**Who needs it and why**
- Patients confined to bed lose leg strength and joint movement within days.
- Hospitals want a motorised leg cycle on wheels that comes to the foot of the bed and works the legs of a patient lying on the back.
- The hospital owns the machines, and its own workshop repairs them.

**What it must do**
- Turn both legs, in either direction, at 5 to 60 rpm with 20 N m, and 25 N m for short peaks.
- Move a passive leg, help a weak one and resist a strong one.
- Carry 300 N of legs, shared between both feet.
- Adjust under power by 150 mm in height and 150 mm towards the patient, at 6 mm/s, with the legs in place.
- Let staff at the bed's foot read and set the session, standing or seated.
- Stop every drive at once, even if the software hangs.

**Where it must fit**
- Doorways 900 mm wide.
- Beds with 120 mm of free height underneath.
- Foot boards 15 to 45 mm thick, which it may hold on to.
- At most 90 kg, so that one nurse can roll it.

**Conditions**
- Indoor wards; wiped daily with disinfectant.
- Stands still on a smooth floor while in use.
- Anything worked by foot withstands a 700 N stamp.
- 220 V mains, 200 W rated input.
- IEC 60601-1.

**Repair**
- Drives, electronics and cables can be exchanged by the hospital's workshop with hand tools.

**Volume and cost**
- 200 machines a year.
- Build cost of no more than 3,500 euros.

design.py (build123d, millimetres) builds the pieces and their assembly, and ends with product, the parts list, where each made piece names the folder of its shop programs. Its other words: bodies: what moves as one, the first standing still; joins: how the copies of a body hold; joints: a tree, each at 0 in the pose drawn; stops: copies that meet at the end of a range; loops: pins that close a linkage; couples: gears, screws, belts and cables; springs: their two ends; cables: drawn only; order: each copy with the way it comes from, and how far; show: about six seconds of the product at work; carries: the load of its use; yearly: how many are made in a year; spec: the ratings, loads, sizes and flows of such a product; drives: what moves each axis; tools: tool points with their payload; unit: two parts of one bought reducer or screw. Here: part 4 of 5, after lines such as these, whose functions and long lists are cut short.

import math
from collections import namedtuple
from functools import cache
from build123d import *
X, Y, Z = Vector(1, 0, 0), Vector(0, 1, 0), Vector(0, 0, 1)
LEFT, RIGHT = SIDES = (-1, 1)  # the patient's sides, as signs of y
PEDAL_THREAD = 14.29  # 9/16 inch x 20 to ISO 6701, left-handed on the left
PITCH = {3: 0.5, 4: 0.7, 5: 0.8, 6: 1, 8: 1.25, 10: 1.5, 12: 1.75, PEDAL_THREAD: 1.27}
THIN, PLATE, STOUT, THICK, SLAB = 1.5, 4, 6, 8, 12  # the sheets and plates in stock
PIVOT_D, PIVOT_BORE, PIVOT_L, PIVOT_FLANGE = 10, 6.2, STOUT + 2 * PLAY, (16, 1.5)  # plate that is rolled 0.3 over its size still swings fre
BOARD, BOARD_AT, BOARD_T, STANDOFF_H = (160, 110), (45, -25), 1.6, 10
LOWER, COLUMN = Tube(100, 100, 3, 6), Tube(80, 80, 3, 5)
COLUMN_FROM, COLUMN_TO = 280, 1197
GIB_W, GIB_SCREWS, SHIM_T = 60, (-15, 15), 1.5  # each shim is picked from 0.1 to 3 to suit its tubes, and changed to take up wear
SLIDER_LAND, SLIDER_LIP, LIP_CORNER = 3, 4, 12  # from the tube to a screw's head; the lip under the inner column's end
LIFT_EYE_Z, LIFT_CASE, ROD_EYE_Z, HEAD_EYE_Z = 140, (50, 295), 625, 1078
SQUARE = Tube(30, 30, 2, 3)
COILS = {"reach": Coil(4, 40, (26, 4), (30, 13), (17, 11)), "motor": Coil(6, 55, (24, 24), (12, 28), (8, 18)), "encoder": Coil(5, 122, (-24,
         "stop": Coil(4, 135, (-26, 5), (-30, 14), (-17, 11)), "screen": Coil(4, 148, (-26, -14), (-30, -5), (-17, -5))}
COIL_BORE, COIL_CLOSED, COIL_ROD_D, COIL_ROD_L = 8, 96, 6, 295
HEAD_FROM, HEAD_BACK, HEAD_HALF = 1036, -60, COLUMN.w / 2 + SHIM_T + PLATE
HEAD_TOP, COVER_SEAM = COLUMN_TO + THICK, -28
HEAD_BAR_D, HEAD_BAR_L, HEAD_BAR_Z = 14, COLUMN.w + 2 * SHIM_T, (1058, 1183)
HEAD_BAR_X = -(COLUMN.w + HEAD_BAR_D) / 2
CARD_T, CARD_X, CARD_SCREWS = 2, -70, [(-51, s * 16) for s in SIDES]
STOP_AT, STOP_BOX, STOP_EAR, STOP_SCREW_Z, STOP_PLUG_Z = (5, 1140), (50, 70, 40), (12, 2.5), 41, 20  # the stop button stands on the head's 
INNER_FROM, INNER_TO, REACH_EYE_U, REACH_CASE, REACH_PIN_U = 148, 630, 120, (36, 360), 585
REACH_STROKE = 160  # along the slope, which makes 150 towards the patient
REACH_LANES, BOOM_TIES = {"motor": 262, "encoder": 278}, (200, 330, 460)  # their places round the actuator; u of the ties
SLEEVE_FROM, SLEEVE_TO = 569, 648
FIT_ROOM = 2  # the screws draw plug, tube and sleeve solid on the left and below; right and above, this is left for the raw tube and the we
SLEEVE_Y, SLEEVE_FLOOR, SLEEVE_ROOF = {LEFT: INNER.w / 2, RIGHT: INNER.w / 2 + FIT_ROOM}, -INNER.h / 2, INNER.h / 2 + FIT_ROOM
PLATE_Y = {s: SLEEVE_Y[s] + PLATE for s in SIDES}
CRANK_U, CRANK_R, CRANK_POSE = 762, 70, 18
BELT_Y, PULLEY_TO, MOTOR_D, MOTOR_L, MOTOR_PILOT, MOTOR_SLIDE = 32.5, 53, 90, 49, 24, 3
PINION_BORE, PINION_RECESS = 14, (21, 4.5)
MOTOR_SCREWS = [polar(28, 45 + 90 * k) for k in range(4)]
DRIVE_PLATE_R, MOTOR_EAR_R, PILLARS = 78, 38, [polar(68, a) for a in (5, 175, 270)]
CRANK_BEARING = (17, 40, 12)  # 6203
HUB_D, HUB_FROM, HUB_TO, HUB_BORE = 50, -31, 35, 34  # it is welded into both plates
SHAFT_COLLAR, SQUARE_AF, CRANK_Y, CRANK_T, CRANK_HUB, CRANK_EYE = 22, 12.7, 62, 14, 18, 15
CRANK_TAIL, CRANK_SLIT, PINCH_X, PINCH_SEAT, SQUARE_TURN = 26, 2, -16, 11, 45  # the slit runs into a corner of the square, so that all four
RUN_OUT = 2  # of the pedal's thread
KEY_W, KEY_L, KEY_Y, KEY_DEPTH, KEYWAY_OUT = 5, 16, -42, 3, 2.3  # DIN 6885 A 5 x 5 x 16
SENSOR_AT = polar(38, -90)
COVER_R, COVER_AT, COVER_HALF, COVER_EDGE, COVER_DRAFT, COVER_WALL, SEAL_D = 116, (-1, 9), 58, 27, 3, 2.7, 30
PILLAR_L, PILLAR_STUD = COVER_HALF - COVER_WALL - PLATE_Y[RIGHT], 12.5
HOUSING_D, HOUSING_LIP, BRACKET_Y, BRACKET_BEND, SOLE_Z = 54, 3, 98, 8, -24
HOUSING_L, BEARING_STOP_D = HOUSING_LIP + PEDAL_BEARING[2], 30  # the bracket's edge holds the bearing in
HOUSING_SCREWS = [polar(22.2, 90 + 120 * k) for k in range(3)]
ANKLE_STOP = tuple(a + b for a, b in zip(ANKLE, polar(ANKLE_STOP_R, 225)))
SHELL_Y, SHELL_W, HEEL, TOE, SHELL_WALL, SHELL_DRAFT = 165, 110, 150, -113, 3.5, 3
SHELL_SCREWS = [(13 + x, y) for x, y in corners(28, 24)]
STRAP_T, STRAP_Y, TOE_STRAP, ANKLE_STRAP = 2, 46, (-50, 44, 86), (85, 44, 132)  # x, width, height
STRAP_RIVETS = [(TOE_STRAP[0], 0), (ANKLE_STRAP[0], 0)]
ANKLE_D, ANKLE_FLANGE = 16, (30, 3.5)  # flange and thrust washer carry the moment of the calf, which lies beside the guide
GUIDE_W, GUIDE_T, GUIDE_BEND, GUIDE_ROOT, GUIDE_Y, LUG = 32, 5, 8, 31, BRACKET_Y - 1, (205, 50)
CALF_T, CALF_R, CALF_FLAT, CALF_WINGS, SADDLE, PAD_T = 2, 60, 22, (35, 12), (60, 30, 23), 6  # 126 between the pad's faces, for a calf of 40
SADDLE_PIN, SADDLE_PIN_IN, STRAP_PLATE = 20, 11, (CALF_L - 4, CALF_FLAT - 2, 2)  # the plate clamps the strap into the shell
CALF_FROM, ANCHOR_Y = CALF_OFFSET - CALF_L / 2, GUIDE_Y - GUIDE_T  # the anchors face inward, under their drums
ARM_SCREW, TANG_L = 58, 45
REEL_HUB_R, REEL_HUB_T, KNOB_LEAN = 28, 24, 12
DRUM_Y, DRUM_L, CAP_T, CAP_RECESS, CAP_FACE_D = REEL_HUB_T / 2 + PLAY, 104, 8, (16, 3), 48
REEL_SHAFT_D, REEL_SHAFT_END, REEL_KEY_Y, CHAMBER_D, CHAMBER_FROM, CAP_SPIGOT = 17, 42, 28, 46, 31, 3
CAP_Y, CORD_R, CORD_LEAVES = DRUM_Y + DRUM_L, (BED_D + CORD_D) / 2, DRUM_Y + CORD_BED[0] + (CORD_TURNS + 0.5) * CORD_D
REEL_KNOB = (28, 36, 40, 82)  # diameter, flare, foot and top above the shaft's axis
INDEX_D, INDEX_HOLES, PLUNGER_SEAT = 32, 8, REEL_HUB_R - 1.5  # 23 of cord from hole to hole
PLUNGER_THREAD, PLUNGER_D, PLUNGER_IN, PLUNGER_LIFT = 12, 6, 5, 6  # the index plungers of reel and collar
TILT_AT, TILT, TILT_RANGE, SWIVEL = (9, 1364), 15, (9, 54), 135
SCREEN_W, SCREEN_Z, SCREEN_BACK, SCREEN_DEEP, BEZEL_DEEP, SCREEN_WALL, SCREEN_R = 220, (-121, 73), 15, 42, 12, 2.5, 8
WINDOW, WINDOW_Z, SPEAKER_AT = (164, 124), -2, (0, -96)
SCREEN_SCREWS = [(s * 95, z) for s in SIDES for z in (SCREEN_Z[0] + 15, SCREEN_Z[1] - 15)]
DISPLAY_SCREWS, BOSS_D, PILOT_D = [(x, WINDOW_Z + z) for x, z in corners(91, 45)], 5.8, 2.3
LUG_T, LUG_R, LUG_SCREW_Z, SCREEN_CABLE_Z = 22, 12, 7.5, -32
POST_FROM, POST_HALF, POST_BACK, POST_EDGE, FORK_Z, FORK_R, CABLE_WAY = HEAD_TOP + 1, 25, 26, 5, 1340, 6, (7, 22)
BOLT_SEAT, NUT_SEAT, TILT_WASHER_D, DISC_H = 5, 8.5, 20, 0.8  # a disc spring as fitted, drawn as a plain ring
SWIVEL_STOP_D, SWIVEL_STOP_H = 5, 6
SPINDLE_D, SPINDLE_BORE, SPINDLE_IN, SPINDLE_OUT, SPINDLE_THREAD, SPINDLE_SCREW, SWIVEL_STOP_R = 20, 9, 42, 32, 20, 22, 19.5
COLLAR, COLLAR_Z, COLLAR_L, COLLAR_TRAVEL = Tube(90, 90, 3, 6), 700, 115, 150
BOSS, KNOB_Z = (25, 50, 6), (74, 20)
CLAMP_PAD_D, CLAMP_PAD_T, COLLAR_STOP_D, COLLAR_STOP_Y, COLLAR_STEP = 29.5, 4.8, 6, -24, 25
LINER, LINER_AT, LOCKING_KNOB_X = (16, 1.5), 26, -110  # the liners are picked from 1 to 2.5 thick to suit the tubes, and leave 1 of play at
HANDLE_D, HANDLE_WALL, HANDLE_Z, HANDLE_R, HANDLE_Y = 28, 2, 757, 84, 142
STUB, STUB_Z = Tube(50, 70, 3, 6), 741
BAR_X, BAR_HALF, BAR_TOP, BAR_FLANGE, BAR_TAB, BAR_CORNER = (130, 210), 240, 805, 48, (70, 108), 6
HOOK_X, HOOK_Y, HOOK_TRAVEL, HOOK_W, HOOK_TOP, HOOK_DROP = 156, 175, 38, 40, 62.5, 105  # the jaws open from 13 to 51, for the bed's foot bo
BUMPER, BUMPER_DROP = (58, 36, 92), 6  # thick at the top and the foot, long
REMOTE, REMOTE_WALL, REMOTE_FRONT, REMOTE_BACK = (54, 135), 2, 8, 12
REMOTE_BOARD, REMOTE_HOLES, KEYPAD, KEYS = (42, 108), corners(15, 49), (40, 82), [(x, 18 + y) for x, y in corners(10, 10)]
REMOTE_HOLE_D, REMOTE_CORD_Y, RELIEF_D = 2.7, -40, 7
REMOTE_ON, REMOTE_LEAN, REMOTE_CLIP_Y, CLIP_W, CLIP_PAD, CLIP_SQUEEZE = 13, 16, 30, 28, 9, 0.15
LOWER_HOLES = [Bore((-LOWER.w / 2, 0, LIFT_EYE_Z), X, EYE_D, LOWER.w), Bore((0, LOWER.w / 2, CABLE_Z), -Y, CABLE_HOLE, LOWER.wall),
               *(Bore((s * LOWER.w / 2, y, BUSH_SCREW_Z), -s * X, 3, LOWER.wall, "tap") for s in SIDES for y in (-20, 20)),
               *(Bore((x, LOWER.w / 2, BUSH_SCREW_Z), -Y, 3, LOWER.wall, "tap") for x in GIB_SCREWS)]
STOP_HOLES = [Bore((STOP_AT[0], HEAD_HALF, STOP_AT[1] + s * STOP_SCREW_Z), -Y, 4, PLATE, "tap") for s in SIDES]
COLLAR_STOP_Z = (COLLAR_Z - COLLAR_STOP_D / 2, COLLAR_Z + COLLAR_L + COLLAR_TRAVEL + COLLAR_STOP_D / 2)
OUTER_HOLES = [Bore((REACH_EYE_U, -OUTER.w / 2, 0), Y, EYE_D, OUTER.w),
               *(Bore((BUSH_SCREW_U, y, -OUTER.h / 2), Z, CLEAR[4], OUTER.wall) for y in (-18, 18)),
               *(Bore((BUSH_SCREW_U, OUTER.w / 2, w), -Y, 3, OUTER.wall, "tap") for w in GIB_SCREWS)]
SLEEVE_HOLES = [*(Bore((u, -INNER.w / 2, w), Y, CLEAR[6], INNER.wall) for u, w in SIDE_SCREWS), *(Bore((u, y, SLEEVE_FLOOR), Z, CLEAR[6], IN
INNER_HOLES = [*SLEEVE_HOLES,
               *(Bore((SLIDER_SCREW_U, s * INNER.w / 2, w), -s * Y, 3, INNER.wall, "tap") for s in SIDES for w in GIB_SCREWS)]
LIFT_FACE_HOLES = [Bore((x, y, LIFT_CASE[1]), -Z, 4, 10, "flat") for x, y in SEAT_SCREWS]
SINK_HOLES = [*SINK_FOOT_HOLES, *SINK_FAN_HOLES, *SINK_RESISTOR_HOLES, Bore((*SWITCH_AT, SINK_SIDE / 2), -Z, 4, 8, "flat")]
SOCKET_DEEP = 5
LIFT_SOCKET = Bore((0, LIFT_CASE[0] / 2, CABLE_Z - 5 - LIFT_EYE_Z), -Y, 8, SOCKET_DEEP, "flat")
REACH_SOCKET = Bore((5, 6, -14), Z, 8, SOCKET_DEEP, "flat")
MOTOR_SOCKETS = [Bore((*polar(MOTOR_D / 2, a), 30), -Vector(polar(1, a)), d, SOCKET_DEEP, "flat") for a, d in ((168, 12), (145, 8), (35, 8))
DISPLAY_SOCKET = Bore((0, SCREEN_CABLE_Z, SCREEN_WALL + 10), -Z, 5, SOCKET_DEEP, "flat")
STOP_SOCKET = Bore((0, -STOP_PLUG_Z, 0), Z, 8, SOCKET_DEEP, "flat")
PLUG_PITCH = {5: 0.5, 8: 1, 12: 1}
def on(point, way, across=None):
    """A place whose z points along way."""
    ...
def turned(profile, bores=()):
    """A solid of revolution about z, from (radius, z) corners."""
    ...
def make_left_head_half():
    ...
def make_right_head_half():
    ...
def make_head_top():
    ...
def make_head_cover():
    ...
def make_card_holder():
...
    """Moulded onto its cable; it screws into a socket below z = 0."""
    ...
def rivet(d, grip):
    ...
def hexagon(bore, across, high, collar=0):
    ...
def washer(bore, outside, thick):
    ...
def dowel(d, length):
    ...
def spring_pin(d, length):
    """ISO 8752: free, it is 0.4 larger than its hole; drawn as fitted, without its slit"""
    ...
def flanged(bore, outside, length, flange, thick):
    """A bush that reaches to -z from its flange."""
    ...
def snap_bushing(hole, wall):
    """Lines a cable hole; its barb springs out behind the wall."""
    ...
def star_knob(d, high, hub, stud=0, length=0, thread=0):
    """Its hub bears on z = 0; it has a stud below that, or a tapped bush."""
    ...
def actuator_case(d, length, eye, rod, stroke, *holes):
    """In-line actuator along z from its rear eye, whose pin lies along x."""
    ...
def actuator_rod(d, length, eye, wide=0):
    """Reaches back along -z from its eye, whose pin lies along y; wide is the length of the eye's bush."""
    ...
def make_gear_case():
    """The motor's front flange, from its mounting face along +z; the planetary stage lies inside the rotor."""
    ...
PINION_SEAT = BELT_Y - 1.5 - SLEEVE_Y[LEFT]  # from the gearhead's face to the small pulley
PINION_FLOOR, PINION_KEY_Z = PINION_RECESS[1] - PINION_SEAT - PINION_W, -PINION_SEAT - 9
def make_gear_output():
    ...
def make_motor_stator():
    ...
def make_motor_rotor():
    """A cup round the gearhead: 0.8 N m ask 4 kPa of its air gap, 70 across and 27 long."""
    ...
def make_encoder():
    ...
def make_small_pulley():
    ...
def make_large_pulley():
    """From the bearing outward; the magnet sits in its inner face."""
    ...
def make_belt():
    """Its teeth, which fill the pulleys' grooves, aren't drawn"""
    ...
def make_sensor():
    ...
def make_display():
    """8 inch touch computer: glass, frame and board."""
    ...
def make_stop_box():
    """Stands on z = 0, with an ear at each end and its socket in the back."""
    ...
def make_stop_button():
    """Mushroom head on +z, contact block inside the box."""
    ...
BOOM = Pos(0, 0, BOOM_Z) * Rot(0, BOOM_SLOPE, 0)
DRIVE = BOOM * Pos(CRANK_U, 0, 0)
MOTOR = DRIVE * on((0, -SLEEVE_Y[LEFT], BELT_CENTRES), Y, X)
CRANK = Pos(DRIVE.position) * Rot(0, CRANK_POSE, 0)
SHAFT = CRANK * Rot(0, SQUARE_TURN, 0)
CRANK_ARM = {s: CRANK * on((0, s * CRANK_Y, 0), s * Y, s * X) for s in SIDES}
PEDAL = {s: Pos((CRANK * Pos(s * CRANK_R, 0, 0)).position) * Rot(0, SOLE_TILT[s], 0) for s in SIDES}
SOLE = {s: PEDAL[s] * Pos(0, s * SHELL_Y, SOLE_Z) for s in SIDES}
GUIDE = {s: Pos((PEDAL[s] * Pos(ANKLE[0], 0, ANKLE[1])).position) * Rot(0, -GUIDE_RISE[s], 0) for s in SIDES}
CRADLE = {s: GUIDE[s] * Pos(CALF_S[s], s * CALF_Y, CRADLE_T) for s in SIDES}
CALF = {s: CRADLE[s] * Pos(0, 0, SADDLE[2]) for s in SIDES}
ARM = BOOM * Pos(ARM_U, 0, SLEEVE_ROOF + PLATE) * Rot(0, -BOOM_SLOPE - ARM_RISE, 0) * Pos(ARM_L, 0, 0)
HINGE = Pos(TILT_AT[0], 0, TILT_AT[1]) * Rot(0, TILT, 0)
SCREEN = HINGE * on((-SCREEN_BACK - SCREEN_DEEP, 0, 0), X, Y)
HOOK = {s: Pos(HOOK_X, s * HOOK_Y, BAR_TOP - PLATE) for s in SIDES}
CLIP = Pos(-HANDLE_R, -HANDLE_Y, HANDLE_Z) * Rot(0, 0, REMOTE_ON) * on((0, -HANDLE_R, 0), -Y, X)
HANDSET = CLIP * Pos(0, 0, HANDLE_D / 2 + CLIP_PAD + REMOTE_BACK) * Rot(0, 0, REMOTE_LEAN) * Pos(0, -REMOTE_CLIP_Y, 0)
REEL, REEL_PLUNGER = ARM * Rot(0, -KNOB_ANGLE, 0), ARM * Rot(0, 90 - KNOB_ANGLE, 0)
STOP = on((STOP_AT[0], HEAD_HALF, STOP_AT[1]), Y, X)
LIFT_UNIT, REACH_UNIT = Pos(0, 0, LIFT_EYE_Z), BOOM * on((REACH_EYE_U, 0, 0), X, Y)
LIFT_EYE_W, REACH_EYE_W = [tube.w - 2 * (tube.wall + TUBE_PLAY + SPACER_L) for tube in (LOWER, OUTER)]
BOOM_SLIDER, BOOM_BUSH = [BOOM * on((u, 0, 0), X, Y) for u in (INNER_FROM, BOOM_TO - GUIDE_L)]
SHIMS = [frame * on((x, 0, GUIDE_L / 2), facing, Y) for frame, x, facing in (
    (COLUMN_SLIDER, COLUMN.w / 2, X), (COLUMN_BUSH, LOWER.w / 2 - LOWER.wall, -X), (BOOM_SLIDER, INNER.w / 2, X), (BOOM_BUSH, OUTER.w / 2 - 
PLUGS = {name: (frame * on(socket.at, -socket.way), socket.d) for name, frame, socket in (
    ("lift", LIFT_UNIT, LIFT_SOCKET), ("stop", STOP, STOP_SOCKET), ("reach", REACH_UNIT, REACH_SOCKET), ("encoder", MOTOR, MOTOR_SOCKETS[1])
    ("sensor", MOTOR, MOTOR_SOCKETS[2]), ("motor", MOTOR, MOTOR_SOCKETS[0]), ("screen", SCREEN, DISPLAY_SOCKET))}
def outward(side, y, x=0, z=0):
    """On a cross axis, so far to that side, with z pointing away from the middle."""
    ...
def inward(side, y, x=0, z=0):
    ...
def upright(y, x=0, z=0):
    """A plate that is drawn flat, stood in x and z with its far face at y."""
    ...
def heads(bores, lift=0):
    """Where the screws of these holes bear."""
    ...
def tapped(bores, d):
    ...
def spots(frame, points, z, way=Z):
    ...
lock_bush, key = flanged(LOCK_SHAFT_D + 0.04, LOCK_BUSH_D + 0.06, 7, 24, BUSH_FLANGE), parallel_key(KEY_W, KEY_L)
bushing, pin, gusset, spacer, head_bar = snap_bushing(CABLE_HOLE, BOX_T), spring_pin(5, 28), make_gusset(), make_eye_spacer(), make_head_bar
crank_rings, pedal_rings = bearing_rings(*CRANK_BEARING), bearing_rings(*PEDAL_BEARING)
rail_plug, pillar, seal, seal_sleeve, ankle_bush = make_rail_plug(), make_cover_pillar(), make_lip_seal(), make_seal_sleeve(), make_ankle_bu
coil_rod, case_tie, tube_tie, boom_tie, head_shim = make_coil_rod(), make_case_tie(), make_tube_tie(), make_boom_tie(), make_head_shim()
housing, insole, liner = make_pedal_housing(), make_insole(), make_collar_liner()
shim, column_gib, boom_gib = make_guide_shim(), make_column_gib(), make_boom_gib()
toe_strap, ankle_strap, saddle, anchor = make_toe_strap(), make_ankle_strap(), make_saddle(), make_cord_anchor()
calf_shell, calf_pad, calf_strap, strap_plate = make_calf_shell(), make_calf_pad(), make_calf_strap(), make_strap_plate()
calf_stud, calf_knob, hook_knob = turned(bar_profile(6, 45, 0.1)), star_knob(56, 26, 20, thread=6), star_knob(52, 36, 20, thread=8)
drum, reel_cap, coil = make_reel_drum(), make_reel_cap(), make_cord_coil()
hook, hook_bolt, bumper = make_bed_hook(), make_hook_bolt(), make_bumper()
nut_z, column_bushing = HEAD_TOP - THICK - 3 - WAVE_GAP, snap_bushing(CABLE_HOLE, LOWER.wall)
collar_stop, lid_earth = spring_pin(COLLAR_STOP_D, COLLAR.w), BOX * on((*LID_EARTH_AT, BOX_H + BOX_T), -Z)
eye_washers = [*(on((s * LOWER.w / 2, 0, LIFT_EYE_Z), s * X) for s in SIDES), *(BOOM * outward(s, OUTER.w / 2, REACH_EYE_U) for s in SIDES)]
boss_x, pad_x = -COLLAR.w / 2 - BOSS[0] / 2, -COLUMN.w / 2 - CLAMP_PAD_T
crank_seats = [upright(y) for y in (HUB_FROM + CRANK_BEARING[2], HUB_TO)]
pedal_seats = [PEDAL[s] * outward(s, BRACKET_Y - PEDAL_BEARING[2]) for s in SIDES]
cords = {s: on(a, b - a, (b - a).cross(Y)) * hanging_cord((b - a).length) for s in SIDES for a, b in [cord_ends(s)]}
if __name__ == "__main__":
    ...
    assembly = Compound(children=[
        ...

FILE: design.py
        *[place * button_screw(3, 8) for place in heads(tapped(LOWER_HOLES, 3))],  # Column bush screw
        *[on((-COLLAR.w / 2, COLLAR_STOP_Y, z), X) * collar_stop for z in COLLAR_STOP_Z],  # Collar stop

        make_left_head_half(),  # Left head half-1
        make_right_head_half(),  # Right head half-1
        Pos(0, 0, COLUMN_TO) * make_head_top(),  # Head top-1
        BOOM * make_outer_boom(),  # Outer boom-1
        on((COLUMN.w / 2, 0, HEAD_EYE_Z), X, Y) * head_shim,  # Head shim-1
        *[upright(y, 0, HEAD_EYE_Z) * head_shim for y in (-COLUMN.w / 2, COLUMN.w / 2 + SHIM_T)],  # Head shim
        outward(LEFT, HEAD_HALF, 0, HEAD_EYE_Z) * button_screw(10, 110),  # Head bolt-1
        outward(RIGHT, HEAD_HALF, 0, HEAD_EYE_Z) * hexagon(10, 16, 8.4, 3),  # Eye nut-3
        *[upright(HEAD_BAR_L / 2, HEAD_BAR_X, z) * head_bar for z in HEAD_BAR_Z],  # Head bar
        make_head_cover(),  # Head cover-1
        *[outward(s, HEAD_HALF + THIN, HEAD_BAR_X, z) * button_screw(6, 16) for s in SIDES for z in HEAD_BAR_Z],  # Head screw
        Pos(CARD_X, 0, HEAD_TOP) * make_card_holder(),  # Card holder-1
        *[Pos(x, y, HEAD_TOP + CARD_T) * button_screw(4, 8) for x, y in CARD_SCREWS],  # Card holder screw
        STOP * make_stop_box(),  # Stop box-1
        STOP * Pos(0, 0, STOP_BOX[2]) * make_stop_button(),  # Stop button-1
        *[place * button_screw(4, 6) for place in heads(STOP_HOLES, STOP_EAR[1])],  # Stop box screw

        Pos(SWIVEL_STOP_R, 0, COLUMN_TO) * spring_pin(SWIVEL_STOP_D, THICK + SWIVEL_STOP_H),  # Swivel stop-1
        *[Pos(0, 0, z) * washer(17, 30, 3) for z in (HEAD_TOP, COLUMN_TO - 3)],  # Swivel washer
        Pos(0, 0, nut_z + 0.05) * washer(17, 30, 0.5),  # Swivel wave washer-1
        *[Pos(0, 0, nut_z - 8 * k) * hexagon(16, 24, 8) for k in (1, 2)],  # Swivel nut
        Pos(0, 0, HEAD_TOP + 3) * Rot(0, 0, 180) * make_swivel_spindle(),  # Swivel spindle-1
        on((0, 0, HEAD_TOP + 3 - SPINDLE_OUT), -Z) * flanged(7, SPINDLE_BORE + 0.08, 8, 12, 1),  # Spindle bushing-1
        make_screen_post(),  # Screen post-1
        on((-16, 0, HEAD_TOP + 3 + SPINDLE_SCREW), -X) * button_screw(5, 10),  # Post screw-1
        HINGE * upright(LUG_T / 2) * make_screen_lug(),  # Screen lug-1
        *[HINGE * outward(s, LUG_T / 2) * washer(6.4, TILT_WASHER_D, 1.6) for s in SIDES],  # Tilt washer
        HINGE * outward(RIGHT, POST_HALF - BOLT_SEAT) * washer(6.2, 12.5, DISC_H),  # Tilt disc spring-1
        HINGE * outward(RIGHT, POST_HALF - BOLT_SEAT + DISC_H) * button_screw(6, 45),  # Tilt bolt-1
        outward(LEFT, POST_HALF - NUT_SEAT, *TILT_AT) * hexagon(6, 10, 5.2, 1.8),  # Tilt nut-1
        SCREEN * make_screen_back(),  # Screen back-1
        *[place * button_screw(4, 10) for place in spots(SCREEN, [(0, s * LUG_SCREW_Z) for s in SIDES], SCREEN_DEEP - SCREEN_WALL, -Z)],  # Lug screw
        SCREEN * make_screen_bezel(),  # Screen bezel-1
        SCREEN * make_display(),  # Display-1
        *[place * tapping_screw(2.9, 9.5) for place in spots(SCREEN, DISPLAY_SCREWS, SCREEN_WALL + 10)],  # Display screw
        SCREEN * Pos(*SPEAKER_AT, SCREEN_WALL) * turned([(15, 0), (18, 0), (18, 3), (10, 8), (10, 13), (0, 13), (0, 4)]),  # Speaker-1
        *[place * tapping_screw(2.9, 9.5) for place in spots(SCREEN, SCREEN_SCREWS, BEZEL_DEEP + 4.5)],  # Screen screw

        Pos(0, 0, COLLAR_Z) * make_collar(),  # Collar-1
        *[Rot(0, 0, turn) * on((COLLAR.w / 2 - COLLAR.wall, s * LINER_AT, COLLAR_Z + COLLAR_L / 2), -X, s * Y) * liner for turn in range(0, 360, 90) for s in SIDES],  # Collar liner
        Pos(boss_x, 0, COLLAR_Z) * make_collar_boss(),  # Collar boss-1
        on((pad_x, 0, COLLAR_Z + KNOB_Z[0]), X) * make_clamp_pad(),  # Clamp pad-1
        on((pad_x - 45, 0, COLLAR_Z + KNOB_Z[0]), -X) * star_knob(60, 30, 22, 10, 45),  # Collar knob-1
        on((boss_x - BOSS[0] / 2, 0, COLLAR_Z + KNOB_Z[1]), -X) * plunger_body(20, boss_x - BOSS[0] / 2 - LOCKING_KNOB_X),  # Locking plunger-1
        on((LOCKING_KNOB_X, 0, COLLAR_Z + KNOB_Z[1]), -X) * make_locking_knob(),  # Locking knob-1
        Pos(0, 0, HANDLE_Z) * make_handle(),  # Handle-1
        Pos(0, 0, STUB_Z) * make_bar_stub(),  # Bar stub-1
        Pos(0, 0, BAR_TOP) * make_bed_bar(),  # Bed bar-1
        *[HOOK[s] * hook for s in SIDES],  # Bed hook
        *[HOOK[s] * on((HOOK_BACK + PLATE, -HOOK_W / 2, -PLATE - BUMPER_DROP), Y, X) * bumper for s in SIDES],  # Bumper
        *[HOOK[s] * on((0, 0, -PLATE), -Z, X) * hook_bolt for s in SIDES],  # Hook bolt
        *[HOOK[s] * Pos(0, 0, PLATE) * hook_knob for s in SIDES],  # Hook knob

        CLIP * make_remote_clip(),  # Remote clip-1
        HANDSET * make_remote_back(),  # Remote back-1
        HANDSET * Pos(0, REMOTE_CLIP_Y, REMOTE_WALL - REMOTE_BACK) * tapping_screw(2.9, 9.5),  # Clip screw-1
        HANDSET * on((0, -REMOTE[1] / 2, -REMOTE_BACK / 2), -Y) * snap_bushing(RELIEF_D, REMOTE_WALL),  # Cord relief-1
        HANDSET * Pos(0, 0, -BOARD_T) * make_remote_board(),  # Remote board-1
        HANDSET * make_keypad(),  # Keypad-1
        HANDSET * make_remote_front(),  # Remote front-1
        *[place * tapping_screw(2.2, 9.5) for place in spots(HANDSET, REMOTE_HOLES, -BOARD_T - 2.4, -Z)],  # Remote screw

        REACH_UNIT * actuator_case(*REACH_CASE, REACH_EYE_W, 20, REACH_STROKE, REACH_SOCKET),  # Reach actuator-1
        BOOM * on((REACH_PIN_U, 0, 0), X, Z) * actuator_rod(20, REACH_PIN_U - REACH_EYE_U - REACH_CASE[1] + 39 + REACH_STROKE, 10.05),  # Reach rod-1
        *[BOOM * on((u, 0, 0), X, Y) * boom_tie for u in BOOM_TIES],  # Boom tie
        *[BOOM * outward(s, REACH_EYE_W / 2, REACH_EYE_U) * spacer for s in SIDES],  # Eye spacer
        eye_washers[2] * Pos(0, 0, 2) * button_screw(10, 100),  # Eye bolt-1
        eye_washers[3] * Pos(0, 0, 2) * hexagon(10, 16, 8.4, 3),  # Eye nut-4
        BOOM * make_boom_plug(),  # Boom plug-1
        BOOM * upright(20 - FIT_ROOM / 2, REACH_PIN_U) * dowel(10, 40),  # Rod pin-1
        BOOM * make_inner_boom(),  # Inner boom-1
        BOOM_SLIDER * make_boom_slider(),  # Boom slider-1
        *[BOOM * place * button_screw(3, 6) for place in heads(tapped(INNER_HOLES, 3), SLIDER_LAND)],  # Slider screw
        BOOM_BUSH * make_boom_bush(),  # Boom bush-1
        *[place * Pos(0, 0, SHIM_T) * boom_gib for place in SHIMS[2:]],  # Boom gib
        *[BOOM * place * button_screw(4, 12) for place in heads(OUTER_HOLES[1:3])],  # Boom bush screw
        *[BOOM * place * button_screw(3, 8) for place in heads(tapped(OUTER_HOLES, 3))],  # Gib screw

        DRIVE * upright(-SLEEVE_Y[LEFT]) * make_motor_plate(),  # Motor plate-1
        DRIVE * upright(PLATE_Y[RIGHT]) * make_hub_plate(),  # Hub plate-1
        BOOM * Pos(SLEEVE_FROM, 0, SLEEVE_ROOF) * make_sleeve_plate(),  # Sleeve plate-1
        BOOM * Pos(SLEEVE_FROM, 0, SLEEVE_FLOOR - PLATE) * make_sleeve_floor(),  # Sleeve floor-1
        ARM * make_raised_arm(),  # Raised arm-1
        *[BOOM * place * button_screw(6, 16) for place in heads(SLEEVE_HOLES, PLATE)],  # Sleeve screw
        DRIVE * outward(RIGHT, 0) * make_crank_hub(),  # Crank hub-1
        *[DRIVE * place * crank_rings[0] for place in crank_seats],  # Crank bearing inner
        *[DRIVE * place * crank_rings[1] for place in crank_seats],  # Crank bearing outer
        CRANK * outward(RIGHT, HUB_FROM + CRANK_BEARING[2]) * make_bearing_spacer(),  # Bearing spacer-1
        SHAFT * outward(RIGHT, 0) * make_crankshaft(),  # Crankshaft-1
        SHAFT * on((CRANK_BEARING[0] / 2 - KEY_DEPTH, KEY_Y, 0), X, Y) * key,  # Crank key-1
        SHAFT * outward(LEFT, -HUB_FROM) * make_large_pulley(),  # Large pulley-1
        SHAFT * outward(LEFT, BELT_Y - 0.5, 0, math.hypot(*SENSOR_AT)) * washer(0, 6, 3),  # Zero magnet-1
        *[CRANK * inward(s, CRANK_Y) * seal_sleeve for s in SIDES],  # Seal sleeve
        MOTOR * make_gear_case(),  # Gearhead-1
        MOTOR * make_gear_output(),  # Gearhead output-1
        MOTOR * make_motor_stator(),  # Motor stator-1
        MOTOR * make_motor_rotor(),  # Motor rotor-1
        MOTOR * make_encoder(),  # Encoder-1
        *[place * button_screw(5, 12) for place in spots(MOTOR, MOTOR_SCREWS, -PLATE, -Z)],  # Motor screw
        MOTOR * on((PINION_BORE / 2 - KEY_DEPTH, 0, PINION_KEY_Z), X, Z) * key,  # Motor key-1
        MOTOR * on((0, 0, -PINION_SEAT), -Z, X) * make_small_pulley(),  # Small pulley-1
        MOTOR * on((0, 0, PINION_FLOOR), -Z) * washer(4.3, 20, 1.2),  # Pulley washer-1
        MOTOR * on((0, 0, PINION_FLOOR - 1.2), -Z) * button_screw(4, 10),  # Pulley screw-1
        DRIVE * upright(-BELT_Y) * make_belt(),  # Belt-1
        DRIVE * inward(LEFT, SLEEVE_Y[LEFT], *SENSOR_AT) * make_sensor(),  # Zero sensor-1
        *[DRIVE * outward(LEFT, PLATE_Y[LEFT], x, z) * washer(4.3, 10, FIT_ROOM) for x, z in PILLARS],  # Pillar washer
        *[DRIVE * outward(s, PLATE_Y[RIGHT], x, z) * pillar for s in SIDES for x, z in PILLARS],  # Cover pillar
        *[DRIVE * inward(s, SLEEVE_Y[s], x, z) * hexagon(4, 7, 3.2, 1.8) for s in SIDES for x, z in PILLARS],  # Pillar nut
        DRIVE * outward(LEFT, 0, *COVER_AT) * make_left_drive_cover(),  # Left drive cover-1
        DRIVE * outward(RIGHT, 0, *COVER_AT) * make_right_drive_cover(),  # Right drive cover-1
        *[DRIVE * outward(s, COVER_HALF) * seal for s in SIDES],  # Lip seal
        *[DRIVE * outward(s, COVER_HALF, x, z) * button_screw(4, 10) for s in SIDES for x, z in PILLARS],  # Cover screw

        CRANK_ARM[LEFT] * make_left_crank_arm(),  # Left crank arm-1
        CRANK_ARM[RIGHT] * make_right_crank_arm(),  # Right crank arm-1
        *[CRANK_ARM[s] * on((PINCH_X, PINCH_SEAT, CRANK_T / 2), Y) * cap_screw(6, 25) for s in SIDES],  # Pinch screw
        *[CRANK * outward(s, CRANK_Y + CRANK_T) * washer(8.4, 21, 4) for s in SIDES],  # Crank washer
        *[CRANK * outward(s, CRANK_Y + CRANK_T + 4) * button_screw(8, 20) for s in SIDES],  # Crank bolt
        CRANK_ARM[LEFT] * Pos(CRANK_R, 0, CRANK_T) * make_left_pedal_spindle(),  # Left pedal spindle-1
        CRANK_ARM[RIGHT] * Pos(CRANK_R, 0, CRANK_T) * make_right_pedal_spindle(),  # Right pedal spindle-1
        *[place * pedal_rings[0] for place in pedal_seats],  # Pedal bearing inner
        *[place * pedal_rings[1] for place in pedal_seats],  # Pedal bearing outer
        *[PEDAL[s] * outward(s, BRACKET_Y) * washer(6.4, 18, 1.6) for s in SIDES],  # Spindle washer
        *[PEDAL[s] * outward(s, BRACKET_Y + 1.6) * button_screw(6, 12) for s in SIDES],  # Spindle screw
        *[PEDAL[s] * on((0, s * (BRACKET_Y - HOUSING_L), 0), s * Y, -s * X) * housing for s in SIDES],  # Pedal housing
        PEDAL[LEFT] * make_left_pedal_bracket(),  # Left pedal bracket-1
        PEDAL[RIGHT] * make_right_pedal_bracket(),  # Right pedal bracket-1
        *[PEDAL[s] * outward(s, BRACKET_Y + STOUT, x, z) * button_screw(4, 12) for s in SIDES for x, z in HOUSING_SCREWS],  # Housing screw
        *[PEDAL[s] * inward(s, BRACKET_Y, *ANKLE_STOP) * cap_screw(5, 6) for s in SIDES],  # Ankle stop
        SOLE[LEFT] * make_left_foot_shell(),  # Left foot shell-1
        SOLE[RIGHT] * make_right_foot_shell(),  # Right foot shell-1
        *[place * button_screw(5, 8) for s in SIDES for place in spots(SOLE[s], SHELL_SCREWS, SHELL_WALL)],  # Shell screw
        *[SOLE[s] * Pos(0, 0, SHELL_WALL) * insole for s in SIDES],  # Insole
        *[SOLE[s] * Pos(TOE_STRAP[0], 0, 0) * Rot(0, 0, 90 - 90 * s) * toe_strap for s in SIDES],  # Toe strap
        *[SOLE[s] * Pos(ANKLE_STRAP[0], 0, 0) * Rot(0, 0, 90 - 90 * s) * ankle_strap for s in SIDES],  # Ankle strap
        *[place * washer(4.3, 9, 0.8) for s in SIDES for place in spots(SOLE[s], STRAP_RIVETS, -STRAP_T, -Z)],  # Strap washer
        *[place * rivet(4, SHELL_WALL + STRAP_T + 0.8) for s in SIDES for place in spots(SOLE[s], STRAP_RIVETS, SHELL_WALL)],  # Strap rivet
        *[GUIDE[s] * outward(s, GUIDE_Y) * washer(ANKLE_D + 0.5, ANKLE_FLANGE[0], BRACKET_Y - GUIDE_Y) for s in SIDES],  # Ankle washer
        *[GUIDE[s] * inward(s, BRACKET_Y) * ankle_bush for s in SIDES],  # Ankle bush
        *[GUIDE[s] * inward(s, BRACKET_Y - PIVOT_L - ANKLE_FLANGE[1]) * button_screw(6, 16) for s in SIDES],  # Ankle screw
        GUIDE[LEFT] * make_left_leg_guide(),  # Left leg guide-1
        GUIDE[RIGHT] * make_right_leg_guide(),  # Right leg guide-1
        *[GUIDE[s] * inward(s, ANCHOR_Y, *LUG) * anchor for s in SIDES],  # Cord anchor
        *[GUIDE[s] * outward(s, GUIDE_Y, *LUG) * washer(6.4, 18, 1.6) for s in SIDES],  # Anchor washer
        *[GUIDE[s] * outward(s, GUIDE_Y + 1.6, *LUG) * button_screw(6, 16) for s in SIDES],  # Anchor screw
        *[CRADLE[s] * saddle for s in SIDES],  # Saddle
        *[CALF[s] * Pos(SADDLE_PIN, 0, -SADDLE_PIN_IN) * dowel(5, 16) for s in SIDES],  # Saddle pin
        *[CALF[s] * calf_shell for s in SIDES],  # Calf shell
        *[CALF[s] * Pos(0, 0, CALF_T + STRAP_T) * strap_plate for s in SIDES],  # Strap plate
        *[CALF[s] * on((0, 0, CALF_T + STRAP_T + STRAP_PLATE[2]), -Z) * calf_stud for s in SIDES],  # Calf bolt
        *[CALF[s] * Pos(0, 0, STRAP_PLATE[2]) * calf_pad for s in SIDES],  # Calf pad
        *[CALF[s] * calf_strap for s in SIDES],  # Calf strap
        *[CRADLE[s] * on((0, 0, -GUIDE_T), -Z) * calf_knob for s in SIDES],  # Calf knob

        ARM * upright(REEL_HUB_T / 2) * make_reel_hub(),  # Reel hub-1
        ARM * Pos(-ARM_SCREW, 0, SQUARE.h / 2) * cap_screw(6, 12),  # Arm screw-1

        REEL * outward(RIGHT, 0) * make_reel_shaft(),  # Reel shaft-1
        REEL_PLUNGER * Pos(0, 0, PLUNGER_SEAT) * plunger_body(10, REEL_KNOB[2] - PLUNGER_SEAT),  # Reel plunger-1
        REEL_PLUNGER * Pos(0, 0, REEL_KNOB[2]) * plunger_pin(REEL_KNOB[2] - INDEX_D / 2 + PLUNGER_IN, 10),  # Plunger pin-1
        REEL_PLUNGER * make_reel_knob(),  # Reel knob-1
        *[REEL * on((REEL_SHAFT_D / 2 - KEY_DEPTH, s * REEL_KEY_Y, 0), X, Y) * key for s in SIDES],  # Reel key
        *[REEL * outward(s, DRUM_Y) * drum for s in SIDES],  # Reel drum
        *[REEL * outward(s, DRUM_Y) * coil for s in SIDES],  # Cord coil
        cords[LEFT],  # Left cord-1
        cords[RIGHT],  # Right cord-1
        *[REEL * outward(s, CAP_Y) * reel_cap for s in SIDES],  # Reel cap
        *[REEL * outward(s, CAP_Y + CAP_T - CAP_RECESS[1]) * cap_screw(6, 90) for s in SIDES],  # Cap screw

        *[place * plug(8) for place, d in PLUGS.values() if d == 8],  # Lead plug
        PLUGS["motor"][0] * plug(12),  # Motor plug-1
        PLUGS["screen"][0] * plug(5),  # Screen plug-1
    ])


def copies(name, *numbers):
    """Names of copies: the first so many, or those listed."""
    return [f"{name}-{k}" for k in (range(1, numbers[0] + 1) if len(numbers) == 1 else numbers)]


def first(*names):
    return [f"{name}-1" for name in names]


def sided(side, *names, each=1):
    """The copies on one side, of pieces that have so many on each."""
    return [f"{name}-{(side == RIGHT) * each + k + 1}" for name in names for k in range(each)]


def point(frame, x=0, y=0, z=0):
    return [round(v, 3) for v in (frame * Pos(x, y, z)).position]


def way(frame, direction):
    return [round(v, 5) for v in (frame * Pos(direction)).position - frame.position]


def made(material, finish, *names):
    return {name: {"folder": name.lower().replace(" ", "_"), "material": material, "finish": finish} for name in names}


def unit(name, finish, material, **parts):
    """The parts of one bought unit, with their grams."""
    return {part.replace("_", " "): {"bought": name, "finish": finish, "material": material, "grams": grams} for part, grams in parts.items()}


def thread(male, d, start, end, pitch=None):
    return {"male": male, "d": d, "pitch": pitch or PITCH[d], "from": list(start), "to": list(end)}


def put(names, direction=None, travel=40, **more):
    names = [names] if isinstance(names, str) else list(names)
    return {"put": names, **({"from": list(direction), "travel": travel} if direction is not None else {}), **more}


def group(name, *steps):
    return {"group": name, "steps": list(steps)}


HAND = {LEFT: "left", RIGHT: "right"}
WORLD = Location()
BLUE, WHITE, BLACK = "#4f7fba paint", "#f1f1ec plastic", "black plastic"
S235, ALU, STAINLESS = "mild steel S235", "aluminium 6061-T6", "stainless steel 304"
ALONG, OVER = Vector(way(BOOM, X)), Vector(way(BOOM, Z))

pieces = {
    **made(S235, BLUE, "Rail", "Crossbar", "Column pad", "Castor plate", "Latch plate", "Foot plate", "Lower column", "Gusset", "Left head half", "Right head half", "Head top", "Outer boom",
           "Collar", "Collar boss", "Bar stub", "Bed bar", "Motor plate", "Hub plate", "Sleeve plate", "Sleeve floor", "Raised arm", "Crank hub",
           "Left pedal bracket", "Right pedal bracket"),
    **made("structural steel S355", BLUE, "Left leg guide", "Right leg guide"),
    **made(S235, "zinc steel", "Lock leg", "Pedal lever", "Pedal tread", "Lock rod", "Latch", "Push tube", "Head spacer", "Strap plate"),
    **made(S235, "#1b1b1b paint", "Handle"),
    **made("steel DC01", BLUE, "Box lid", "Head cover"),
    **made("steel DC01", "#7f8b99 paint", "Card holder"),
    **made("free-cutting steel 11SMnPb30", "zinc steel", "Lock shaft", "Stub shaft", "Head bar", "Swivel spindle", "Bearing spacer", "Seal sleeve", "Cover pillar", "Eye spacer"),
    **made("alloy steel 42CrMo4", "blackened steel", "Crankshaft", "Left pedal spindle", "Right pedal spindle"),
    **made("brass C360", "brass", "Clamp pad"),
    **made(STAINLESS, "stainless steel", "Inner column", "Inner boom", "Bed hook", "Guide shim", "Head shim", "Coil rod"),
    **made("stainless steel 303", "stainless steel", "Reel shaft", "Reel knob"),
    **made("phosphor bronze", "bronze", "Pivot bush", "Ankle bush"),
    **made(ALU, "aluminium", "Boom plug", "Left crank arm", "Right crank arm", "Pedal housing", "Cord anchor", "Reel hub", "Reel drum", "Reel cap", "Screen lug"),
    **made("aluminium 5052-H32", BLUE, "Calf shell", "Box tray"),
    **made("acetal (POM)", BLACK, "Column bush", "Column slider", "Boom slider", "Column gib", "Boom gib", "Saddle", "Coil seat", "Coil yoke"),
    **made("acetal (POM)", "#4f7fba plastic", "Boom bush"),
    **made("ABS", WHITE, "Left drive cover", "Right drive cover", "Left foot shell", "Right foot shell", "Screen bezel", "Screen back", "Screen post"),
    **made("PA12", "#f1f1ec paint", "Remote front", "Remote back", "Remote clip"),
    **made("acetal (POM)", WHITE, "Collar liner"),
    **made("silicone", "#cfe0f2 rubber", "Keypad"),
    **made("rubber EPDM", "black rubber", "Bumper", "Insole"),
    **made("foam", "black rubber", "Calf pad"),
    **made("fabric", "black fabric", "Toe strap", "Ankle strap", "Calf strap"),
    **made("FR4", "green", "Controller board", "Remote board"),
    **{name: {"bought": size} for size, names in {
        "ISO4762 M5x6": ["Ankle stop"], "ISO4762 M5x8": ["Latch stop"], "ISO4762 M6x12": ["Arm screw"], "ISO4762 M6x25": ["Pinch screw"], "ISO4762 M6x90": ["Cap screw"],
        "ISO4762 M10x22": ["Foot screw"], "ISO4762 M10x120": ["Lift bolt"],
        "ISO7380 M3x6": ["Board screw", "Slider screw"], "ISO7380 M3x8": ["Inlet screw", "Column bush screw", "Gib screw"], "ISO7380 M4x6": ["Stop box screw"],
        "ISO7380 M4x8": ["Card holder screw", "Lid screw"], "ISO7380 M4x10": ["Lug screw", "Pulley screw", "Cover screw", "Sink screw", "Resistor screw"], "ISO7380 M4x12": ["Housing screw", "Boom bush screw"],
        "ISO7380 M4x16": ["Yoke screw"], "ISO7380 M4x20": ["Seat screw"], "ISO7380 M4x35": ["Fan screw"],
        "ISO7380 M5x8": ["Shell screw"], "ISO7380 M5x10": ["Post screw"], "ISO7380 M5x12": ["Box screw", "Motor screw"], "ISO7380 M6x12": ["Spindle screw"],
        "ISO7380 M6x16": ["Ankle screw", "Latch screw", "Head screw", "Sleeve screw", "Anchor screw"], "ISO7380 M6x25": ["Rod screw"],
        "ISO7380 M6x45": ["Tilt bolt"], "ISO7380 M8x20": ["Crank bolt"], "ISO7380 M10x45": ["Rod bolt"], "ISO7380 M10x100": ["Eye bolt"], "ISO7380 M10x110": ["Head bolt"],
        "TAPPING 2.9x9.5": ["Display screw", "Screen screw", "Clip screw"], "TAPPING 2.2x9.5": ["Remote screw"],
        "ISO4032 M4": ["Earth nut"], "ISO10511 M4": ["Pillar nut"], "ISO7040 M6": ["Tilt nut"], "ISO7040 M10": ["Eye nut"],
        "ISO4035 M16x1.5": ["Swivel nut"], "ISO4035 M12x1.5": ["Gland nut"], "GLAND M12": ["Cord grip"],
        "CLINCH M3": ["Inlet nut"], "CLINCH M4": ["Lid nut"], "STANDOFF M3x10": ["Stand-off"], "STUD M4x12": ["Earth stud"], "STUD M6x45": ["Calf bolt"],
        "DIN137 M16": ["Swivel wave washer"], "NYLON M16": ["Swivel washer"],
        "ISO7089 M4": ["Strap washer"], "ISO7089 M10": ["Eye washer"], "RIVET 4x6.3": ["Strap rivet"],
        "ISO2338 5x16": ["Saddle pin"], "ISO2338 10x40": ["Rod pin"], "DIN6799 12": ["Shaft clip"], "MAGNET 6x3": ["Zero magnet"],
        "BEARING 6203": ["Crank bearing inner", "Crank bearing outer"]}.items() for name in names},
    **unit("double-row angular contact ball bearing 3202-2RS, 15 x 35 x 15.9", "steel", "steel", Pedal_bearing_inner=22, Pedal_bearing_outer=42),
    **unit("nylon washer 17 x 24 x 4", WHITE, "PA6", Lock_washer=1),
    **unit("nylon washer 17 x 24 x 1.5", WHITE, "PA6", Lever_washer=0.4),
    **unit("insulating washer 4.3 x 10 x 2", BLACK, "PA6-GF30", Sink_spacer=0.2),
    **unit("spacer washer 4.3 x 10 x 2", "zinc steel", "steel", Pillar_washer=1),
    **unit("nylon snap-in hole plug 18 for 3 mm sheet", BLACK, "PA6", Rail_plug=1),
    **unit("cable tie 4.8 x 250", BLACK, "PA6", Case_tie=1.3),
    **unit("cable tie 4.8 x 200", BLACK, "PA6", Tube_tie=1),
    **unit("cable tie 4.8 x 180", BLACK, "PA6", Boom_tie=0.9),
    **unit("nylon washer 6.4 x 20 x 1.6", WHITE, "PA6", Tilt_washer=0.5),
    **unit("disc spring DIN 2093 A 12.5 x 6.2 x 0.7, 1.0 free, 600 N at 0.8", "blackened steel", "steel", Tilt_disc_spring=0.5),
    **unit("extension spring 1.8 x 14 with hooks, 66 free, 2.5 N/mm, 28 N initial tension", "zinc steel", "steel", Return_spring=18),
    **unit("spring post M5 x 9", "zinc steel", "steel", Short_spring_post=5),
    **unit("spring post M5 x 23", "zinc steel", "steel", Long_spring_post=11),
    **unit("spring pin ISO 8752 8 x 75", "zinc steel", "steel", Lock_stop=18),
    **unit("spring pin ISO 8752 6 x 90 A2", "stainless steel", "steel", Collar_stop=12),
    **unit("spring pin ISO 8752 5 x 14", "zinc steel", "steel", Swivel_stop=1.3),
    **unit("spacer 6.4 x 16 x 10", "zinc steel", "steel", Rod_spacer=13),
    **unit("rivet nut M5, flush head, for 3 mm", "zinc steel", "steel", Rivet_nut=1.8),
    **unit("cup square bolt DIN 603 M8 x 20 A2", "stainless steel", STAINLESS, Hook_bolt=15),
    **unit("serrated washer DIN 6798 A 4.3", "zinc steel", "steel", Earth_washer=0.2),
    **unit("serrated washer DIN 6798 A 5.3", "zinc steel", "steel", Box_washer=0.3),
    **unit("thrust washer 16.5 x 30 x 1", "#4a4a4a plastic", "acetal (POM)", Ankle_washer=0.7),
    **unit("snap-in strain relief for a 4 mm cord, 7 hole", "grey plastic", "PA6", Cord_relief=0.3),
    **unit("ribbed tube insert 60 x 40", BLACK, "HDPE", Rail_cap=14),
    **unit("twin-wheel castor 75 mm, 60 kg, M12 stem", "#9a9da1 plastic", "PA6", Castor_stem=45, Castor_fork=120, Castor_wheels=150),
    **unit("rubber foot 30 x 14 with M6 stud", "black rubber", "rubber", Floor_foot=18),
    **unit("flanged plain bearing 16 x 18 x 8", "#4a4a4a plastic", "acetal (POM)", Lock_bush=1),
    **unit("nylon snap bushing 25 for 2 mm sheet", BLACK, "PA6", Box_bushing=1),
    **unit("nylon snap bushing 25 for 3 mm sheet", BLACK, "PA6", Column_bushing=1),
    **unit("ribbed nylon push-in bushing 9", BLACK, "PA6", Spindle_bushing=0.3),
    **unit("spring pin ISO 8752 5 x 28", "blackened steel", "steel", Cross_pin=2.5),
    **unit("medical power supply 100-240 V to 24 V 225 W, 4 kV isolation", "aluminium", "aluminium", Power_supply=320),
    **unit("planar brake resistor 4.7 ohm, 300 W on a heat sink at 85 C", BLACK, "aluminium", Brake_resistor=85),
    **unit("hollow-fin heat sink 60 x 60 x 100, 0.4 K/W in forced air", "aluminium", "aluminium", Heat_sink=495),
    **unit("axial fan 60 x 25, 24 V 2 W, 40 m3/h, ball bearings", BLACK, "PBT-GF30 V0", Fan=60),
    **unit("thermal switch 85 C, normally closed, with M4 stud", BLACK, "bakelite", Thermal_switch=6),
    **unit("IEC C14 mains inlet 250 V with switch, 2 A fuses and filter", BLACK, "PA6 V0", Mains_inlet=90),
    **unit("linear actuator 24 V 3 A, 2500 N push and pull, 6 mm/s, 150 mm stroke, self-locking, with safety nut and limit switches", "aluminium", "aluminium", Lift_actuator=1500, Lift_rod=500),
    **unit("linear actuator 24 V 2.4 A, 1500 N push and pull, 6.4 mm/s, 160 mm stroke, 36 mm thick, self-locking, with limit switches", "aluminium", "aluminium", Reach_actuator=850, Reach_rod=300),
    **unit("flat brushless gear motor 90 mm, 24 V 150 W 1800 rpm 0.8 N m, with 10:1 planetary gearbox, encoder and winding thermistor", "#3a3a3c paint", "steel",
           Gearhead=260, Gearhead_output=160, Motor_stator=520, Motor_rotor=210, Encoder=20),
    **unit("timing pulley 5MGT, 64 teeth, for 20 wide, bore 17 with keyway", "aluminium", "aluminium", Large_pulley=215),
    **unit("timing pulley 5MGT, 22 teeth, for 20 wide, bore 14 with keyway", "blackened steel", "steel", Small_pulley=110),
    **unit("carbon-cord polyurethane timing belt 5MGT-375, 20 wide", "black rubber", "TPU", Belt=22),
    **unit("parallel key DIN 6885 A 5 x 5 x 16", "steel", "steel", Crank_key=3),
    **unit("parallel key DIN 6885 A 5 x 5 x 16 C45", "steel", "steel", Motor_key=3),
    **unit("parallel key DIN 6885 A 5 x 5 x 16 A4", "stainless steel", "steel", Reel_key=3),
    **unit("fender washer 4.3 x 20 x 1.2", "zinc steel", "steel", Pulley_washer=3),
    **unit("washer ISO 7093 6.4 x 18", "zinc steel", "steel", Spindle_washer=2.8),
    **unit("washer ISO 7093 6.4 x 18 A2", "stainless steel", "steel", Anchor_washer=2.8),
    **unit("heavy washer DIN 7349 8.4 x 21 x 4", "zinc steel", "steel", Crank_washer=9),
    **unit("Hall sensor M8, 5 V", "stainless steel", "brass", Zero_sensor=10),
    **unit("grommet lip seal for a 22 shaft in a 30 hole", "black rubber", "rubber NBR", Lip_seal=3),
    **unit("8 inch touch display computer 24 V 6 W, RS-485", "#14181d plastic", "glass", Display=480),
    **unit("emergency stop switch 40 mm in its box, latching, two normally closed contacts, 24 V 3 A", "#c8201a plastic", "PA6", Stop_box=60, Stop_button=50),
    **unit("moulded plug M5, 4 poles, 1 A, on its cable", BLACK, "brass", Screen_plug=2),
    **unit("moulded plug M8, keyed and screened, from 2 poles of 4 A to 12 of 1 A, on its cable", BLACK, "brass", Lead_plug=5),
    **unit("moulded power plug M12, T-coded, 12 A, on its cable", BLACK, "brass", Motor_plug=14),
    **unit("loudspeaker 36 mm 8 ohm 1 W", BLACK, "steel", Speaker=18),
    **unit("star knob 60 with stud M10 x 45", BLACK, "PA6", Collar_knob=95),
    **unit("spring-loaded index plunger M12 x 1.75 with star knob 38, pin 6, stroke 6", BLACK, "steel", Locking_plunger=40, Locking_knob=35),
    **unit("spring-loaded index plunger M12 x 1.75 without knob, pin 6, stroke 6", "stainless steel", "steel", Reel_plunger=18, Plunger_pin=8),
    **unit("star knob 52 with M8 bush", BLACK, "PA6", Hook_knob=45),
    **unit("star knob 56 with M6 bush", BLACK, "PA6", Calf_knob=40),
    **unit("shock cord 5 mm, wound", "#1f4f8f fabric", "fabric", Cord_coil=19),
    **unit("shock cord 5 mm, whose polyester braid stops its stretch at 100% and bears 1500 N", "#2c74b8 fabric", "rubber", Left_cord=5, Right_cord=5),
}
pieces["Stop box"]["finish"] = "#f0c419 plastic"
for name in ("Head screw", "Sleeve screw", "Anchor screw", "Ankle screw", "Cap screw"):
    pieces[name]["finish"] = "stainless steel"
for name, threads in {
    "Castor stem": [thread(True, 12, (0, 0, 0), (0, 0, SLAB))], "Rivet nut": [thread(False, 5, (0, 0, -12), (0, 0, -3))],
    "Hook bolt": [thread(True, 8, (0, 0, -5), (0, 0, -20))], "Floor foot": [thread(True, 6, (0, 0, 0), (0, 0, 7))],
    **{f"{size} spring post": [thread(True, 5, (0, 0, 0), (0, 0, -7))] for size in ("Short", "Long")},
    "Gearhead": [thread(False, 5, (x, y, 0), (x, y, 8.5)) for x, y in MOTOR_SCREWS],
    "Gearhead output": [thread(False, 4, (0, 0, PINION_FLOOR + 0.5), (0, 0, PINION_FLOOR + 10.5))],
    "Zero sensor": [thread(True, 8, (0, 0, -PLATE - 2), (0, 0, 0))], "Thermal switch": [thread(True, 4, (0, 0, 0), (0, 0, -6))],
    "Coil rod": [thread(True, COIL_ROD_D, (0, 0, 0), (0, 0, SLAB))], "Coil seat": [thread(False, COIL_ROD_D, (*c.rod, 0), (*c.rod, SLAB)) for c in COILS.values()],
    **{name: [thread(False, b.d, b.at, Vector(b.at) + b.way * b.depth, PLUG_PITCH[b.d]) for b in sockets] for name, sockets in (
        ("Lift actuator", [LIFT_SOCKET]), ("Reach actuator", [REACH_SOCKET]), ("Motor stator", MOTOR_SOCKETS), ("Display", [DISPLAY_SOCKET]), ("Stop box", [STOP_SOCKET]))},
    **{f"{name} plug": [thread(True, d, (0, 0, 0), (0, 0, -SOCKET_DEEP), PLUG_PITCH[d])] for name, d in (("Screen", 5), ("Lead", 8), ("Motor", 12))},
    "Collar knob": [thread(True, 10, (0, 0, 0), (0, 0, -45))], "Locking plunger": [thread(True, PLUNGER_THREAD, (0, 0, 0), (0, 0, -20))],
    "Reel plunger": [thread(True, PLUNGER_THREAD, (0, 0, 0), (0, 0, -10))], "Plunger pin": [thread(True, PLUNGER_D, (0, 0, 0), (0, 0, 10))],
    "Hook knob": [thread(False, 8, (0, 0, 0), (0, 0, 14))], "Calf knob": [thread(False, 6, (0, 0, 0), (0, 0, 14))],
    "Cover pillar": [thread(True, 4, (0, 0, -1.2), (0, 0, -PILLAR_STUD))],
    **{f"{Side} pedal spindle": [thread(True, PEDAL_THREAD, (0, 0, -RUN_OUT), (0, 0, -CRANK_T))] for Side in ("Left", "Right")},
    **{f"{Side} crank arm": [thread(False, PEDAL_THREAD, (CRANK_R, 0, 0), (CRANK_R, 0, CRANK_T - RUN_OUT))] for Side in ("Left", "Right")},
    "Swivel spindle": [thread(True, 16, (0, 0, SPINDLE_THREAD - SPINDLE_OUT), (0, 0, -SPINDLE_OUT), 1.5)],
}.items():
    pieces[name]["threads"] = threads
for name, holes in (("Lift actuator", LIFT_FACE_HOLES), ("Heat sink", SINK_HOLES)):
    pieces[name].setdefault("threads", []).extend(thread(False, b.d, b.at, Vector(b.at) + b.way * b.depth) for b in holes)


def lock_leg(k):
    return [f"{name}-{k}" for name in ("Lock leg", "Floor foot", "Cross pin", "Rod spacer", "Pivot bush", "Rod screw")]


bodies = {
    "base": first("Rail"),
    "rear legs": [*lock_leg(1), *lock_leg(2), *first("Lock shaft", "Pedal lever", "Pedal tread", "Short spring post", "Lever washer"), "Lock washer-3", *copies("Cross pin", 5, 6)],
    **{f"{HAND[s]} front leg": [*lock_leg(3 + (s == RIGHT)), *sided(s, "Stub shaft", "Shaft clip")] for s in SIDES},
    "latch": first("Latch"),
    **{f"{HAND[s]} rod": sided(s, "Lock rod") for s in SIDES},
    **{f"castor {k} {part}": [f"Castor {part}-{k}"] for k in range(1, 5) for part in ("fork", "wheels")},
    "column": [*first("Lift rod", "Push tube", "Head spacer", "Rod bolt", "Inner column", "Column slider", "Column gib", "Left head half", "Right head half", "Head top", "Outer boom",
                      "Head cover", "Card holder", "Swivel stop", "Stop box", "Stop button", "Reach actuator", "Boom bush", "Head bolt", "Eye bolt", "Coil yoke", "Yoke screw"), "Column bushing-2", "Boom gib-2",
               *copies("Eye nut", 2, 3, 4), *copies("Eye spacer", 3, 4), *copies("Eye washer", 3, 4), *copies("Guide shim", 1, 4), *copies("Lead plug", 2, 3),
               *copies("Slider screw", 4), *copies("Head screw", 4), *copies("Head shim", 3), *copies("Tube tie", 3), *copies("Boom tie", 3),
               *[c for name in ("Collar stop", "Head bar", "Card holder screw", "Stop box screw", "Boom bush screw", "Gib screw") for c in copies(name, 2)]],
    "collar": [*first("Collar", "Collar boss", "Clamp pad", "Collar knob", "Locking plunger", "Handle", "Bar stub", "Bed bar",
                      "Remote clip", "Remote back", "Clip screw", "Cord relief", "Remote board", "Keypad", "Remote front"),
               *copies("Collar liner", 8), *copies("Remote screw", 4), *copies("Hook bolt", 2), *copies("Hook knob", 2)],
    "collar pin": first("Locking knob"),
    **{f"{HAND[s]} hook": sided(s, "Bed hook", "Bumper") for s in SIDES},
    "post": [*first("Swivel wave washer", "Swivel spindle", "Spindle bushing", "Screen post", "Post screw", "Tilt disc spring", "Tilt bolt", "Tilt nut"),
             *copies("Swivel washer", 2), *copies("Swivel nut", 2), *copies("Tilt washer", 2)],
    "screen": [*first("Screen lug", "Screen back", "Screen bezel", "Display", "Screen plug", "Speaker"),
               *copies("Lug screw", 2), *copies("Display screw", 4), *copies("Screen screw", 4)],
    "boom": [*first("Reach rod", "Boom plug", "Rod pin", "Inner boom", "Boom slider", "Boom gib", "Motor plate", "Hub plate", "Sleeve plate", "Sleeve floor", "Raised arm", "Crank hub", "Gearhead", "Motor stator", "Motor plug",
                    "Left drive cover", "Right drive cover", "Encoder", "Belt", "Zero sensor", "Reel hub", "Arm screw", "Reel plunger"), "Guide shim-3",
             *copies("Slider screw", 5, 6, 7, 8), *copies("Lead plug", 4, 5), *[c for name in ("Crank bearing outer", "Lip seal") for c in copies(name, 2)], *copies("Pillar washer", 3),
             *copies("Sleeve screw", 4), *copies("Motor screw", 4), *copies("Cover pillar", 6), *copies("Pillar nut", 6), *copies("Cover screw", 6)],
    "reel": [*first("Reel shaft", "Left cord", "Right cord"), *[c for name in ("Reel key", "Reel drum", "Cord coil", "Reel cap", "Cap screw") for c in copies(name, 2)]],
    "reel pin": first("Plunger pin", "Reel knob"),
    "rotor": first("Motor rotor"),
    "pinion": first("Gearhead output", "Motor key", "Small pulley", "Pulley washer", "Pulley screw"),
    "crank": [*first("Bearing spacer", "Crankshaft", "Crank key", "Large pulley", "Zero magnet", "Left crank arm", "Right crank arm", "Left pedal spindle", "Right pedal spindle"),
              *[c for name in ("Crank bearing inner", "Seal sleeve", "Pinch screw", "Crank washer", "Crank bolt", "Pedal bearing inner", "Spindle washer", "Spindle screw") for c in copies(name, 2)]],
}
for s in SIDES:
    side, Side = HAND[s], HAND[s].title()
    bodies[f"{side} pedal"] = [*first(f"{Side} pedal bracket", f"{Side} foot shell"), *sided(s, "Strap washer", "Strap rivet", each=2),
                               *sided(s, "Pedal bearing outer", "Pedal housing", "Ankle stop", "Insole", "Toe strap", "Ankle strap", "Ankle washer", "Ankle bush", "Ankle screw"),
                               *sided(s, "Housing screw", each=3), *sided(s, "Shell screw", each=4)]
    bodies[f"{side} guide"] = [f"{Side} leg guide-1", *sided(s, "Cord anchor", "Anchor washer", "Anchor screw")]
    bodies[f"{side} calf"] = sided(s, "Saddle", "Saddle pin", "Calf shell", "Calf strap", "Strap plate", "Calf bolt", "Calf pad", "Calf knob")


def joined(how, host, guests):
    return [[guest, host, how] for guest in guests]


joins = [  # welds are made before the coat: MAG fillets, and a butt weld down the head's front
    *[[rail, bar, "weld"] for rail in copies("Rail", 2) for bar in copies("Crossbar", 2)], *joined("weld", "Column pad-1", copies("Crossbar", 2)),
    *[[f"Castor plate-{k + 1}", f"Rail-{k % 2 + 1}", "weld"] for k in range(4)], *[[f"Rail cap-{k + 1}", f"Rail-{k % 2 + 1}", "press"] for k in range(4)],
    *[[f"Lock bush-{k + 1}", f"Rail-{k % 2 + 1}", "press"] for k in range(6)], *[[*sided(s, "Rail plug", "Rail"), "snap"] for s in SIDES], ["Pedal tread-1", "Pedal lever-1", "weld"],
    ["Latch plate-1", "Crossbar-1", "weld"], *[[f"Lock stop-{k + 1}", f"Rail-{k % 2 + 1}", "press"] for k in range(4)],
    *[[f"Rivet nut-{k + 1}", f"Crossbar-{k // 2 + 1}", "crimp"] for k in range(4)],
    *joined("press", "Inner column-1", copies("Collar stop", 2)), ["Swivel stop-1", "Head top-1", "press"],
    *[[f"Cross pin-{k}", f"Lock leg-{k}", "press"] for k in range(1, 5)], ["Cross pin-5", "Pedal lever-1", "press"], ["Cross pin-6", "Lock shaft-1", "press"],
    *[[*sided(s, "Shaft clip", "Stub shaft"), "snap"] for s in SIDES],
    *joined("tie", "Lift actuator-1", copies("Case tie", 3)), *joined("tie", "Push tube-1", copies("Tube tie", 3)), *joined("tie", "Reach actuator-1", copies("Boom tie", 3)),
    *joined("press", "Box tray-1", [*copies("Stand-off", 8), *copies("Lid nut", 4), *copies("Inlet nut", 2), "Earth stud-1"]), ["Earth stud-2", "Box lid-1", "press"],
    ["Box bushing-1", "Box tray-1", "snap"], ["Column bushing-1", "Lower column-1", "snap"], ["Cord relief-1", "Remote back-1", "snap"],
    ["Column bushing-2", "Inner column-1", "snap"], ["Spindle bushing-1", "Swivel spindle-1", "press"],
    *joined("weld", "Lower column-1", ["Foot plate-1", *copies("Gusset", 4)]), *joined("weld", "Foot plate-1", copies("Gusset", 4)),
    *joined("weld", "Left head half-1", first("Right head half", "Head top", "Outer boom")), *joined("weld", "Right head half-1", first("Head top", "Outer boom")),
    *joined("weld", "Collar-1", first("Collar boss", "Handle", "Bar stub")), ["Bed bar-1", "Bar stub-1", "weld"],
    ["Head spacer-1", "Push tube-1", "weld"], *joined("glue", "Lift actuator-1", copies("Eye spacer", 1, 2)), *joined("glue", "Reach actuator-1", copies("Eye spacer", 3, 4)),
    # The clip's jaws also grip the handle by friction, and let go of it before they yield
    ["Remote clip-1", "Handle-1", "snap"], ["Speaker-1", "Screen bezel-1", "glue"],
    *[[side, top, "weld"] for side in first("Motor plate", "Hub plate") for top in first("Sleeve plate", "Sleeve floor", "Crank hub")], ["Raised arm-1", "Sleeve plate-1", "weld"],
    *joined("press", "Crank hub-1", copies("Crank bearing outer", 2)), *joined("press", "Crankshaft-1", copies("Crank bearing inner", 2)),
    ["Zero magnet-1", "Large pulley-1", "glue"],
]
for s in SIDES:
    Side = HAND[s].title()
    joins += [[*sided(s, "Bumper", "Bed hook"), "glue"], [*sided(s, "Lip seal"), f"{Side} drive cover-1", "snap"], [f"{Side} crank arm-1", "Crankshaft-1", "clamp"],
              [*sided(s, "Pedal bearing inner"), f"{Side} pedal spindle-1", "press"], [*sided(s, "Insole"), f"{Side} foot shell-1", "glue"],
              [*sided(s, "Saddle pin", "Saddle"), "press"], [*sided(s, "Calf bolt", "Strap plate"), "press"],
              [*sided(s, "Calf pad", "Calf strap"), "glue"], [*sided(s, "Cord coil", "Reel drum"), "linked"]]


def joint(name, kind, base, moves, at, axis, span=None, **more):
    return {"name": name, "type": kind, "on": base, "moves": moves, "at": list(at), "axis": list(axis), **({"range": list(span)} if span else {}), **more}
